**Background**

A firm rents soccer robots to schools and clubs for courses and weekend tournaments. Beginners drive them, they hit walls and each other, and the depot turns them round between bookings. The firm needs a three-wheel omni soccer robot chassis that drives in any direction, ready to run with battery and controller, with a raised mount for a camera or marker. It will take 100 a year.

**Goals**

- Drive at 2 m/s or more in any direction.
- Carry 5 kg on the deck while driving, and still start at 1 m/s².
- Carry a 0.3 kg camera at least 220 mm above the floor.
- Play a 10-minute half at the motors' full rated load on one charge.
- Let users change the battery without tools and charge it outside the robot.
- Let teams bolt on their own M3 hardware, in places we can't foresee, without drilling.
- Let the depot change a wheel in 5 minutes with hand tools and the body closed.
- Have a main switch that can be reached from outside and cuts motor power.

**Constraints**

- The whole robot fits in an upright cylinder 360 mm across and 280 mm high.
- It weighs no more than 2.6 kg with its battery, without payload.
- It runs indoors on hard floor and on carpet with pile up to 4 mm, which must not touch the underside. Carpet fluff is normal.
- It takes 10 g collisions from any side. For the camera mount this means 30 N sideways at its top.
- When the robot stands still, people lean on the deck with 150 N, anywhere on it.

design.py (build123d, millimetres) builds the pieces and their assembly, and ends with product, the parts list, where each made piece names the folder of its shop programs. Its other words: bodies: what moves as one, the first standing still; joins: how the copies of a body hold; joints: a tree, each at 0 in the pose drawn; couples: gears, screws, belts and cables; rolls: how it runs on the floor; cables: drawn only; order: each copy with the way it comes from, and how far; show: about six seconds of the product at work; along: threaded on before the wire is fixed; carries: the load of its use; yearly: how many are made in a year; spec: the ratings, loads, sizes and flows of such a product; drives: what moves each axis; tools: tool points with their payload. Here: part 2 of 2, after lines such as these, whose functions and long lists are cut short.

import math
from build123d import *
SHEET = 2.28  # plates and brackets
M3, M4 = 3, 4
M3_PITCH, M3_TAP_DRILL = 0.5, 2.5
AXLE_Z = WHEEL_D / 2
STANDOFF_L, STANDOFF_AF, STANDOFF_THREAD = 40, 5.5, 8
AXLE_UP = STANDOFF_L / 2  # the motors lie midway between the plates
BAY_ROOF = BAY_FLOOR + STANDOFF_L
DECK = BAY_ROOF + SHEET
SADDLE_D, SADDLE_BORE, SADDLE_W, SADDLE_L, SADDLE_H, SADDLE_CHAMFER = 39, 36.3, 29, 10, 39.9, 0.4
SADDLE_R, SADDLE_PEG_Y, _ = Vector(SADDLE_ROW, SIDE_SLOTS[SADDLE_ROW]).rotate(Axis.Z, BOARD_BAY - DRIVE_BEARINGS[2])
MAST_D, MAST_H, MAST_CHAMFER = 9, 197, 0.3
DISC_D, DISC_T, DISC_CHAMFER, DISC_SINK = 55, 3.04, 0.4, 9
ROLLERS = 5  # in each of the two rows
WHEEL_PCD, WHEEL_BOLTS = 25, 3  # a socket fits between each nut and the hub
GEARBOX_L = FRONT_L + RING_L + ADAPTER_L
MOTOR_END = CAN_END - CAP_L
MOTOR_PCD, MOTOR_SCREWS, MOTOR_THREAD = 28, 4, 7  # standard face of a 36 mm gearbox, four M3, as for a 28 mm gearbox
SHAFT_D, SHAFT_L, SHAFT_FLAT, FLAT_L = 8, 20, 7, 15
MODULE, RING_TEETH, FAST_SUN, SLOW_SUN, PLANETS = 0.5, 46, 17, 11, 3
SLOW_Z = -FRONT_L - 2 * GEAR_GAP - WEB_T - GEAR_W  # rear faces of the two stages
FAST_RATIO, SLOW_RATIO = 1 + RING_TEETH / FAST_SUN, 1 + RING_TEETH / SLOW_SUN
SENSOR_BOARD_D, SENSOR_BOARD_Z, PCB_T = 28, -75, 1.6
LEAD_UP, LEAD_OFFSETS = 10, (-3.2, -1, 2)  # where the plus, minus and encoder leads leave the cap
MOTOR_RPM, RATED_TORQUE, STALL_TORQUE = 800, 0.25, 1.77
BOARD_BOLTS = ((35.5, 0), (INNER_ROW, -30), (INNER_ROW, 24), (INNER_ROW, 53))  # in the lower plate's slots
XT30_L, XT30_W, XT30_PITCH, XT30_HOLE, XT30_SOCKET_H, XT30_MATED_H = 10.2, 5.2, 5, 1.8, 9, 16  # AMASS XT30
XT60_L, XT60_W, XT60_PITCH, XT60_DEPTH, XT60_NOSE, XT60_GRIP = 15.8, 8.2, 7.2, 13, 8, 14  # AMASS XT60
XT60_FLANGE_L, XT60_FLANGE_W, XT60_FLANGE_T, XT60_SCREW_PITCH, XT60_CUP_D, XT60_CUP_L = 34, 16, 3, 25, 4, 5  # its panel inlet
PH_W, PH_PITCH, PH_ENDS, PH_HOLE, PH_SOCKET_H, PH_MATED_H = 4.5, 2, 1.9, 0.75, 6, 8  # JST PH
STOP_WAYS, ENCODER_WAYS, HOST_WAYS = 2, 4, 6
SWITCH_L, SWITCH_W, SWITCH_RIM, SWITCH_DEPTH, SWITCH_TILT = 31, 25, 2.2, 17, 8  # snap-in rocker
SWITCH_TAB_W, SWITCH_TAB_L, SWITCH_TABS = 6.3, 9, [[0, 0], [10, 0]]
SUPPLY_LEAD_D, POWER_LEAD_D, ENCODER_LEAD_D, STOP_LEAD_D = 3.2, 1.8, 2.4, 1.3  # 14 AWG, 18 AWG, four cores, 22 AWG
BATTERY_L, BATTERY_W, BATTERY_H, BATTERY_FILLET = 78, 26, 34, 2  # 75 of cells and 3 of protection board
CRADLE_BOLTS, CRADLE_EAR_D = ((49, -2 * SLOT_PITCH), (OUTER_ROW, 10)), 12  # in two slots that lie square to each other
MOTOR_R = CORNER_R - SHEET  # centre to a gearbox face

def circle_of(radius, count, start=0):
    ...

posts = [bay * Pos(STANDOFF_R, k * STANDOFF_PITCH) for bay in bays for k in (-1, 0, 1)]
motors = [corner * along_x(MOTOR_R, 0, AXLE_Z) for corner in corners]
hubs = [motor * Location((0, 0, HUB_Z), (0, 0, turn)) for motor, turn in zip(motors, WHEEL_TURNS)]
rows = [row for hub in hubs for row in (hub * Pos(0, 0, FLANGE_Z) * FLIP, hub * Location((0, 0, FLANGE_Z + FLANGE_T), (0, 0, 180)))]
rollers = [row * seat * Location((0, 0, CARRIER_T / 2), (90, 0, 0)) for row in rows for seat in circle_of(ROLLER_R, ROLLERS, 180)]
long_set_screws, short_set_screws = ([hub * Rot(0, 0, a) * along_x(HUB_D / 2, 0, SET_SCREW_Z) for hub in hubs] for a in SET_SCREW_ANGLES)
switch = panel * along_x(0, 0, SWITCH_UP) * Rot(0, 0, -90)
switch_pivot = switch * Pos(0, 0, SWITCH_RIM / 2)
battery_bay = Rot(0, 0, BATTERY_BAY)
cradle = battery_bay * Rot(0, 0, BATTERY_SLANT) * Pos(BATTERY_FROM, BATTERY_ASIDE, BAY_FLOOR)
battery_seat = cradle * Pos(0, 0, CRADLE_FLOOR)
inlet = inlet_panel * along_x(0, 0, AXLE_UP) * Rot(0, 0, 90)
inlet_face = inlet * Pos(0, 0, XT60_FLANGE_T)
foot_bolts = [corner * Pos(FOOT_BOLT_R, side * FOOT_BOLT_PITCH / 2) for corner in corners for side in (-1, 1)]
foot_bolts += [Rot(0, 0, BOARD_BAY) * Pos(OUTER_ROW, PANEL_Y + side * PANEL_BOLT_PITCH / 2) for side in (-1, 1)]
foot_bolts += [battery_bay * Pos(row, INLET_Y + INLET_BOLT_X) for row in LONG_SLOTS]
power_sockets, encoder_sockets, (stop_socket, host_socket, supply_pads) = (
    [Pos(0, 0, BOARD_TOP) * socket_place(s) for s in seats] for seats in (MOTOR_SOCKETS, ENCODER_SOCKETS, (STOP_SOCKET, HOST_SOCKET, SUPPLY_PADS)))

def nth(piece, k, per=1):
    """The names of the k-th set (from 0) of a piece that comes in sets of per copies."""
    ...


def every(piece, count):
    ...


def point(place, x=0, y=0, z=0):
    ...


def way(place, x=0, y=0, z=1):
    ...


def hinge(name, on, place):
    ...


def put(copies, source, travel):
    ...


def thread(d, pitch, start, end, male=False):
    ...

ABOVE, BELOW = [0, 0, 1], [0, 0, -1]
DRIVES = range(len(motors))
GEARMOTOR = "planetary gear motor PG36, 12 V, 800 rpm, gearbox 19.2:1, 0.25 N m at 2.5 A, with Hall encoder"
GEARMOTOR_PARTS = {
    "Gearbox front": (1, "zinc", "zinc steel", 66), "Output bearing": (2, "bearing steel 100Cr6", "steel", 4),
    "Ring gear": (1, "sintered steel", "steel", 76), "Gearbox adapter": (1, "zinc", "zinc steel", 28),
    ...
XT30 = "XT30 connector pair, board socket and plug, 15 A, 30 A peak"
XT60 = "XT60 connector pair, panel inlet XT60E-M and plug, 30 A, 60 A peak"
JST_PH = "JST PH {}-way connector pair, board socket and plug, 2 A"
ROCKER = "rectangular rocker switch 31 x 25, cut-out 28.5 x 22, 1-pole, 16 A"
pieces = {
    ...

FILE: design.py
    "Switch bracket": {"folder": "switch_bracket", "material": "aluminium 5052-H32", "finish": "aluminium"},
    "Inlet bracket": {"folder": "inlet_bracket", "material": "aluminium 5052-H32", "finish": "aluminium",
                      "threads": [thread(M3, M3_PITCH, [0, y, AXLE_UP], [-SHEET, y, AXLE_UP]) for y in (-XT60_SCREW_PITCH / 2, XT60_SCREW_PITCH / 2)]},
    "Motor saddle": {"folder": "motor_saddle", "material": "PA12", "finish": "grey plastic"},
    "Battery cradle": {"folder": "battery_cradle", "material": "PA12", "finish": "grey plastic"},
    "Mast": {"folder": "mast", "material": "aluminium 6061-T6", "finish": "aluminium"},
    "Disc": {"folder": "disc", "material": "aluminium 5052-H32", "finish": "matt aluminium"},
    "Hub": {"folder": "hub", "material": "aluminium 6061-T6", "finish": "polished aluminium"},
    "Carrier cheek": {"folder": "carrier_cheek", "material": "aluminium 5052-H32", "finish": "aluminium"},
    "Carrier core": {"folder": "carrier_core", "material": "aluminium 5052-H32", "finish": "aluminium"},
    "Roller": {"folder": "roller", "material": "rubber NR", "finish": "black rubber"},
    "Roller sleeve": {"folder": "roller_sleeve", "material": "brass C360", "finish": "brass"},
    "Controller board": {"folder": "controller_board", "material": "FR4", "finish": "black plastic"},
    "Standoff": {"bought": "hexagon standoff M3 x 40, female-female, 5.5 across flats, brass", "material": "brass", "finish": "brass", "grams": 8.2,
                 "threads": [thread(M3, M3_PITCH, [0, 0, 0], [0, 0, STANDOFF_THREAD]), thread(M3, M3_PITCH, [0, 0, STANDOFF_L], [0, 0, STANDOFF_L - STANDOFF_THREAD])]},
    "Deck screw": {"bought": "ISO7045 M3x8", "finish": "nickel"},
    "Floor screw": {"bought": "ISO7380 M3x8"},
    "Mast screw": {"bought": "ISO7380 M4x12"},
    "Disc screw": {"bought": "ISO10642 M4x12", "finish": "blackened steel"},
    "Foot bolt": {"bought": "ISO7380 M3x10"},
    "Foot nut": {"bought": "ISO10511 M3"},
    "Motor screw": {"bought": "ISO4762 M3x8", "finish": "blackened steel"},
    "Long set screw": {"bought": "ISO4026 M4x5", "finish": "blackened steel"},
    "Short set screw": {"bought": "ISO4026 M4x4", "finish": "blackened steel"},
    "Rivet": {"bought": "semi-tubular rivet 3 x 7, oval head, steel, grips 5", "material": "steel", "finish": "zinc steel", "grams": 0.43, "set": True},
    "Roller pin": {"bought": "needle roller 2 x 23.8, length h13, hardened and ground", "material": "bearing steel 100Cr6", "finish": "steel", "grams": 0.58},
    "Wheel bolt": {"bought": "ISO4762 M3x25"},
    "Wheel nut": {"bought": "ISO10511 M3"},
    "Board spacer": {"bought": "round spacer M3 x 5, bore 3.2, outside 6, nylon", "material": "PA6", "finish": "white plastic", "grams": 0.12},
    "Board bolt": {"bought": "ISO7380 M3x14"},
    "Board nut": {"bought": "ISO10511 M3"},
    "Power socket": {"bought": XT30, "material": "PA6 and brass", "finish": "black plastic", "grams": 1},
    "Power plug": {"bought": XT30, "material": "PA6 and brass", "finish": "black plastic", "grams": 1},
    "Encoder socket": {"bought": JST_PH.format(ENCODER_WAYS), "material": "PA6 and brass", "finish": "white plastic", "grams": 0.3},
    "Encoder plug": {"bought": JST_PH.format(ENCODER_WAYS), "material": "PA6 and brass", "finish": "white plastic", "grams": 0.3},
    "Stop socket": {"bought": JST_PH.format(STOP_WAYS), "material": "PA6 and brass", "finish": "white plastic", "grams": 0.2},
    "Stop plug": {"bought": JST_PH.format(STOP_WAYS), "material": "PA6 and brass", "finish": "white plastic", "grams": 0.2},
    "Host socket": {"bought": f"JST PH {HOST_WAYS}-way board socket, 2 A", "material": "PA6 and brass", "finish": "white plastic", "grams": 0.4},
    "Battery inlet": {"bought": XT60, "material": "PA6 and brass", "finish": "black plastic", "grams": 5.5},
    "Battery plug": {"bought": XT60, "material": "PA6 and brass", "finish": "black plastic", "grams": 3.5},
    "Inlet screw": {"bought": "ISO7380 M3x6"},
    "Battery": {"bought": "lithium polymer battery 3S, 11.1 V, 2200 mAh, 30C, 78 x 34 x 26, with XT60 lead (100 long) and balance socket, "
                          "and inside it a protection board (60 A, 9 V) with its thermistor",
                "material": "lithium polymer cells", "finish": "grey plastic", "grams": 148},
    "Battery strap": {"bought": "back-to-back hook-and-loop strap 16 x 270, nylon", "material": "nylon fabric", "finish": "black fabric", "grams": 2, "flexible": True},
    "Cradle bolt": {"bought": "ISO7380 M3x10"},
    "Cradle nut": {"bought": "ISO10511 M3"},
    "Stop switch housing": {"bought": ROCKER, "material": "pa66", "finish": "black plastic", "grams": 9.4},
    "Stop switch rocker": {"bought": ROCKER, "material": "pa66", "finish": "red plastic", "grams": 3.1},
    **{name: {"bought": GEARMOTOR, "material": material, "finish": finish, "grams": grams} for name, (_, material, finish, grams) in GEARMOTOR_PARTS.items()},
}
pieces["Gearbox front"]["threads"] = [thread(M3, M3_PITCH, point(p), point(p, z=-MOTOR_THREAD)) for p in circle_of(MOTOR_PCD / 2, MOTOR_SCREWS, 45)]

WHEEL_PARTS = {"Output shaft": 1, "Slow planet": PLANETS, "Hub": 1, "Long set screw": 1, "Short set screw": 1, "Carrier cheek": 4, "Carrier core": 2,
               "Rivet": 2 * ROLLERS, "Roller pin": 2 * ROLLERS, "Wheel bolt": WHEEL_BOLTS, "Wheel nut": WHEEL_BOLTS}
bodies, joints, couples, drives = {"chassis": ["Chassis plate-1"]}, [], [], []
for k, motor in enumerate(motors):
    n = k + 1
    wheel, carrier, rotor = f"wheel {n}", f"first carrier {n}", f"rotor {n}"
    bodies[wheel] = [copy for piece, per in WHEEL_PARTS.items() for copy in nth(piece, k, per)]
    bodies[carrier] = [f"First carrier-{n}", *nth("Fast planet", k, PLANETS)]
    bodies[rotor] = [f"Rotor-{n}", f"Encoder magnet-{n}"]
    joints += [hinge(wheel, "chassis", motor), hinge(carrier, "chassis", motor * Pos(0, 0, SLOW_Z)), hinge(rotor, "chassis", motor * Pos(0, 0, -GEARBOX_L))]
    couples += [{"follows": carrier, "drive": wheel, "ratio": SLOW_RATIO, "between": [f"First carrier-{n}", f"Output shaft-{n}"], "unit": True},
                {"follows": rotor, "drive": carrier, "ratio": FAST_RATIO, "between": [f"Rotor-{n}", f"First carrier-{n}"], "unit": True}]
    drives.append({"joint": wheel, "by": [f"Motor can-{n}", f"Rotor-{n}"], "rated": RATED_TORQUE, "peak": STALL_TORQUE, "speed": MOTOR_RPM * 6, "brake": False})
for k, place in enumerate(rollers):
    bodies[f"roller {k + 1}"] = [f"Roller-{k + 1}", f"Roller sleeve-{k + 1}"]
    joints.append(hinge(f"roller {k + 1}", f"wheel {k // (2 * ROLLERS) + 1}", place))
bodies["stop switch"] = ["Stop switch rocker-1"]
joints.append({**hinge("stop switch", "chassis", switch_pivot), "axis": way(switch_pivot, 0, 1, 0), "range": [0, 2 * SWITCH_TILT]})

joins = [[f"Roller-{k + 1}", f"Roller sleeve-{k + 1}", "overmould"] for k in range(len(rollers))]
SOCKETS = [*every("Power socket", len(motors)), *every("Encoder socket", len(motors)), "Stop socket-1", "Host socket-1"]
PLUGS = [*every("Power plug", len(motors)), *every("Encoder plug", len(motors)), "Stop plug-1"]
joins += [[socket, "Controller board-1", "solder"] for socket in SOCKETS]
# The strap is closed by its hooks, and the plugs hold by their spring contacts
joins += [["Battery strap-1", held, "tie"] for held in ("Battery-1", "Battery cradle-1")]
joins += [[plug, socket, "press"] for plug, socket in (*zip(PLUGS, SOCKETS), ("Battery plug-1", "Battery inlet-1"))]
joins += [[rivet, plate, "stake"] for k in range(len(rows)) for rivet in nth("Rivet", k, ROLLERS) for plate in nth("Carrier cheek", k, 2) + nth("Carrier core", k)]
joins += [["Stop switch housing-1", "Switch bracket-1", "snap"]]

# Sub-assemblies first: rollers, carriers, wheels and board. Each screw without a lock nut is set with medium threadlocker.
# Grease keeps each pin in its sleeve. A carrier's three plates are stacked and riveted on a peg with the hub's flat.
order = []
for k, place in enumerate(rollers):
    order.append({"group": f"roller set {k + 1}", "steps": [
        {"put": [f"Roller sleeve-{k + 1}"]}, put([f"Roller-{k + 1}"], way(place), 25), put([f"Roller pin-{k + 1}"], way(place), 25)]})
for k, row in enumerate(rows):
    under, over = nth("Carrier cheek", k, 2)
    order.append({"group": f"carrier {k + 1}", "steps": [
        {"put": [under]}, put([f"Carrier core-{k + 1}"], way(row), 10),
        *[put([f"@roller set {k * ROLLERS + i + 1}"], way(row), 15) for i in range(ROLLERS)],
        put([over], way(row), 15), put(nth("Rivet", k, ROLLERS), way(row), 10)]})
for k, hub in enumerate(hubs):
    order.append({"group": f"omni wheel {k + 1}", "steps": [
        {"put": [f"Hub-{k + 1}"]}, put([f"@carrier {2 * k + 1}"], way(hub, z=-1), 25), put([f"@carrier {2 * k + 2}"], way(hub), 15),
        put(nth("Wheel bolt", k, WHEEL_BOLTS), way(hub), 30), put(nth("Wheel nut", k, WHEEL_BOLTS), way(hub, z=-1), 15)]})
order += [
    {"group": "controller", "steps": [{"put": ["Controller board-1"]}, put(SOCKETS, ABOVE, 10)]},
    {"put": ["Chassis plate-1"]},
    put([*every("Motor bracket", len(motors)), *every("Motor saddle", len(motors)), "Switch bracket-1", "Inlet bracket-1"], ABOVE, 20),
    put(every("Foot bolt", len(foot_bolts)), BELOW, 15), put(every("Foot nut", len(foot_bolts)), ABOVE, 15)]
for k, motor in enumerate(motors):
    unit = [copy for piece, (per, *_) in GEARMOTOR_PARTS.items() for copy in nth(piece, k, per)]
    order += [{"put": unit, "path": [way(motor, z=SADDLE_R - SADDLE_L - MOTOR_R - SHAFT_L), [0, 0, 50]]},
              put(nth("Motor screw", k, MOTOR_SCREWS), way(motor), 15),
              put([f"@omni wheel {k + 1}"], way(motor), 25),
              put([f"Long set screw-{k + 1}"], way(long_set_screws[k]), 8), put([f"Short set screw-{k + 1}"], way(short_set_screws[k]), 8)]
order += [
    put(every("Board spacer", len(BOARD_BOLTS)), ABOVE, 10), put(["@controller"], [0.06, 0, 1], 50),
    put(every("Board bolt", len(BOARD_BOLTS)), BELOW, 20), put(every("Board nut", len(BOARD_BOLTS)), ABOVE, 15),
    put(["Stop switch housing-1", "Stop switch rocker-1"], way(switch), 30),
    put(["Battery inlet-1"], ABOVE, 30), put(every("Inlet screw", 2), way(inlet), 10),
    {"put": ["Battery cradle-1"], "path": [way(cradle, 10, 0, 0), [0, 0, 50]]},  # with the open strap laid in its groove
    put(every("Cradle bolt", len(CRADLE_BOLTS)), BELOW, 15), put(every("Cradle nut", len(CRADLE_BOLTS)), ABOVE, 15),
    put(PLUGS, ABOVE, 15),
    put(every("Standoff", len(posts)), ABOVE, 20), put(every("Floor screw", len(posts)), BELOW, 15),
    put(["Deck plate-1"], ABOVE, 20), put(["Mast-1"], ABOVE, 50), put(["Mast screw-1"], BELOW, 15), put(every("Deck screw", len(posts)), ABOVE, 15),
    put(["Disc-1"], ABOVE, 10), put(["Disc screw-1"], ABOVE, 20),
    # The battery goes in last, as at each change, without tools. Its lead lies folded along its open side, and is plugged in beside the middle standoff.
    put(["Battery-1"], way(cradle, 1, 0, 0), 120), {"put": ["Battery strap-1"], "in_place": "tied"},
    {"put": ["Battery plug-1"], "path": [way(inlet, z=XT60_NOSE + 2), way(battery_bay, 40, 0, 0)]}]


def cable(d, finish, *turns):
    """A lead on the chassis, straight from point to point, bent at 3.3 diameters' radius."""
    turns = [Vector(*p) for p in turns]
    stations = [(turns[0], turns[1] - turns[0])]
    for before, here, after in zip(turns, turns[1:], turns[2:]):
        come, go = (here - before).normalized(), (after - here).normalized()
        half = math.radians(come.get_angle(go)) / 2
        radius = 3.3 * d
        middle = here + (go - come).normalized() * radius * (1 / math.cos(half) - 1)
        stations += [(here - come * radius * math.tan(half), come), (middle, come + go), (here + go * radius * math.tan(half), go)]
    stations.append((turns[-1], turns[-1] - turns[-2]))
    return {"d": d, "finish": finish, "through": [["chassis", [round(v, 2) for v in p], [round(v, 3) for v in w.normalized()]] for p, w in stations]}


def from_motor(k, lead, out):
    """From the encoder board's pad, through the cap, to so far behind it."""
    return [point(motors[k], LEAD_UP, LEAD_OFFSETS[lead], z) for z in (SENSOR_BOARD_Z, MOTOR_END - out)]


def into_plug(seat, x, top, z):
    """Straight down into a plug, from the height z."""
    end = point(seat, x, 0, top)
    return [[*end[:2], z], end]


# Rails:    pack 11.1 V (12.6 V full), 60 A: XT60 inlet (60 A peak), two 14 AWG leads to J1, blade fuse F1 (30 A), MOSFETs Q1 and Q2, rail VM;
#           7.5 A rated, 49 A for the tenth of a second of a full start. Braking current flows back into the pack, and D1 clamps VM if that is gone
#           5 V, 2 A: step-down U2 on VM, with 1 A for the host and its camera at J9; 3.3 V, 0.4 A: U3, for the processor U1 and the encoders
# Motors:   1, 2, 3 on the drivers U4, U5, U6 and their MOSFET bridges, by two 18 AWG leads each to J3, J4, J5; 2.5 A rated, 15 A stalled.
#           Each driver chops at 16 A, also in a reversal, and reports the current to U1; a jammed wheel trips its own resetting fuse (F2, F3, F4; 3.3 A)
# Encoders: 1, 2, 3 on inputs of U1, by a four-core lead each (3.3 V, ground, A, B) to J6, J7, J8
# Stop:     the latching switch, by two leads to J2, carries only gate current. Opened, it cuts VM and turns on Q3, which brakes all three motors into 2.3 ohms.
#           A moving robot is stopped over U1's radio, which also brings the commands; U1 brakes when they fail, and when the pack is down to 9.9 V.
LEAD_COLOURS = ("dark red rubber", "black rubber")
POWER_Z, SIGNAL_Z, SUPPLY_Z = AXLE_Z + LEAD_UP, BAY_ROOF - 6, BAY_ROOF - 2  # three levels across the middle of the bay
# For each motor: how far behind the cap a lead turns, and its corners on the way to the socket
POWER_RUNS = (((10, [(0, -9.5), (30, -9.5)]), (12, [(0, -7), (30, -7)])), ((12, []), (15, [])), ((21, []), (18, [])))
ENCODER_RUNS = ((10, [(0, 7.5), (33, 11)]), (18, [(36, -9)]), (14, [(34, 17)]))
SUPPLY_RUNS = ([(6.5, 50), (5, 17)], [(10, 50), (9, 21)])  # over the third motor, between its saddle and the cradle
PACK_LEAD_X, PACK_LEAD_ZS, PACK_PLUG_RUN = 14, (21, 13), 5  # where they leave the battery; their last corner behind the plug
# The pack's leads let its plug come right out of the bay. Each lies folded along the open side: its lane (y) and its corners (x, z) on the battery
PACK_FOLDS = ((-23, [(25, 30), (54, 30), (54, 8), (39, 8)]), (-18, [(19, 16), (33, 30), (49, 30), (49, 8), (34, 8)]))
cables = []
for k in DRIVES:
    for lead, side in enumerate((1, -1)):
        out, turns = POWER_RUNS[k][lead]
        cables.append(cable(POWER_LEAD_D, LEAD_COLOURS[lead], *from_motor(k, lead, out), *[(*p, POWER_Z) for p in turns],
                            *into_plug(power_sockets[k], side * XT30_PITCH / 2, XT30_MATED_H, POWER_Z)))
    out, turns = ENCODER_RUNS[k]
    cables.append(cable(ENCODER_LEAD_D, "black rubber", *from_motor(k, 2, out), *[(*p, SIGNAL_Z) for p in turns], *into_plug(encoder_sockets[k], 0, PH_MATED_H, SIGNAL_Z)))
for lead, side in enumerate((1, -1)):
    pole = side * XT60_PITCH / 2
    lane, turns = PACK_FOLDS[lead]
    cables.append(cable(SUPPLY_LEAD_D, LEAD_COLOURS[lead], point(battery_seat, PACK_LEAD_X, -BATTERY_W / 2, PACK_LEAD_ZS[lead]),
                        *[point(battery_seat, x, lane, z) for x, z in turns], *[point(inlet_face, pole, 0, XT60_GRIP + z) for z in (PACK_PLUG_RUN, 0)]))
    cup = point(inlet, pole, 0, -XT60_DEPTH - XT60_CUP_L / 2)[:2]
    cables.append(cable(SUPPLY_LEAD_D, LEAD_COLOURS[lead], (*cup, AXLE_Z + XT60_CUP_D / 2), *[(*p, SUPPLY_Z) for p in (cup, *SUPPLY_RUNS[lead])],
                        *into_plug(supply_pads, pole, 0, SUPPLY_Z)))
    tab = point(switch, SWITCH_TABS[lead][0], SWITCH_TAB_W / 2, -SWITCH_DEPTH - SWITCH_TAB_L / 2)
    cables.append(cable(STOP_LEAD_D, LEAD_COLOURS[0], tab, (*tab[:2], POWER_Z), *into_plug(stop_socket, -side * PH_PITCH / 2, PH_MATED_H, POWER_Z)))

product = {
    "name": "Three-wheel omni soccer robot chassis",
    "yearly": 100,
    "pieces": pieces, "bodies": bodies, "joins": joins, "joints": joints, "couples": couples, "drives": drives, "order": order,
    "cables": cables,
    "rolls": {"along": [0, 1, 0], "wheels": [[f"wheel {k + 1}", *nth("Roller", k, 2 * ROLLERS)] for k in DRIVES]},
    "tools": [{"on": "Disc-1", "at": [0, 0, DECK + MAST_H + DISC_T], "payload_kg": 0.3}],
    "carries": [{"on": ["Deck plate-1"], "newtons": 50}],  # while it runs: 25 N on each gearbox shaft
    "show": [{"move": {"stop switch": 2 * SWITCH_TILT}, "seconds": 0.3},
             {"move": {"roll": 380}, "seconds": 2}, {"move": {"roll": -190}, "seconds": 2.2}, {"move": {"roll": 0}, "seconds": 1.3},
             {"move": {"stop switch": 0}, "seconds": 0.3}],
    "spec": {"grams": 2100,
             "volts": 11.1,
             "loads": [{"on": "Disc-1", "newtons": 30, "way": [1, 0, 0]},  # the camera in a collision, 10 g
                       {"on": "Deck plate-1", "newtons": 150, "way": BELOW}]},  # a hand leaning on it at rest: 380 N on each front bearing, of 590 static
}
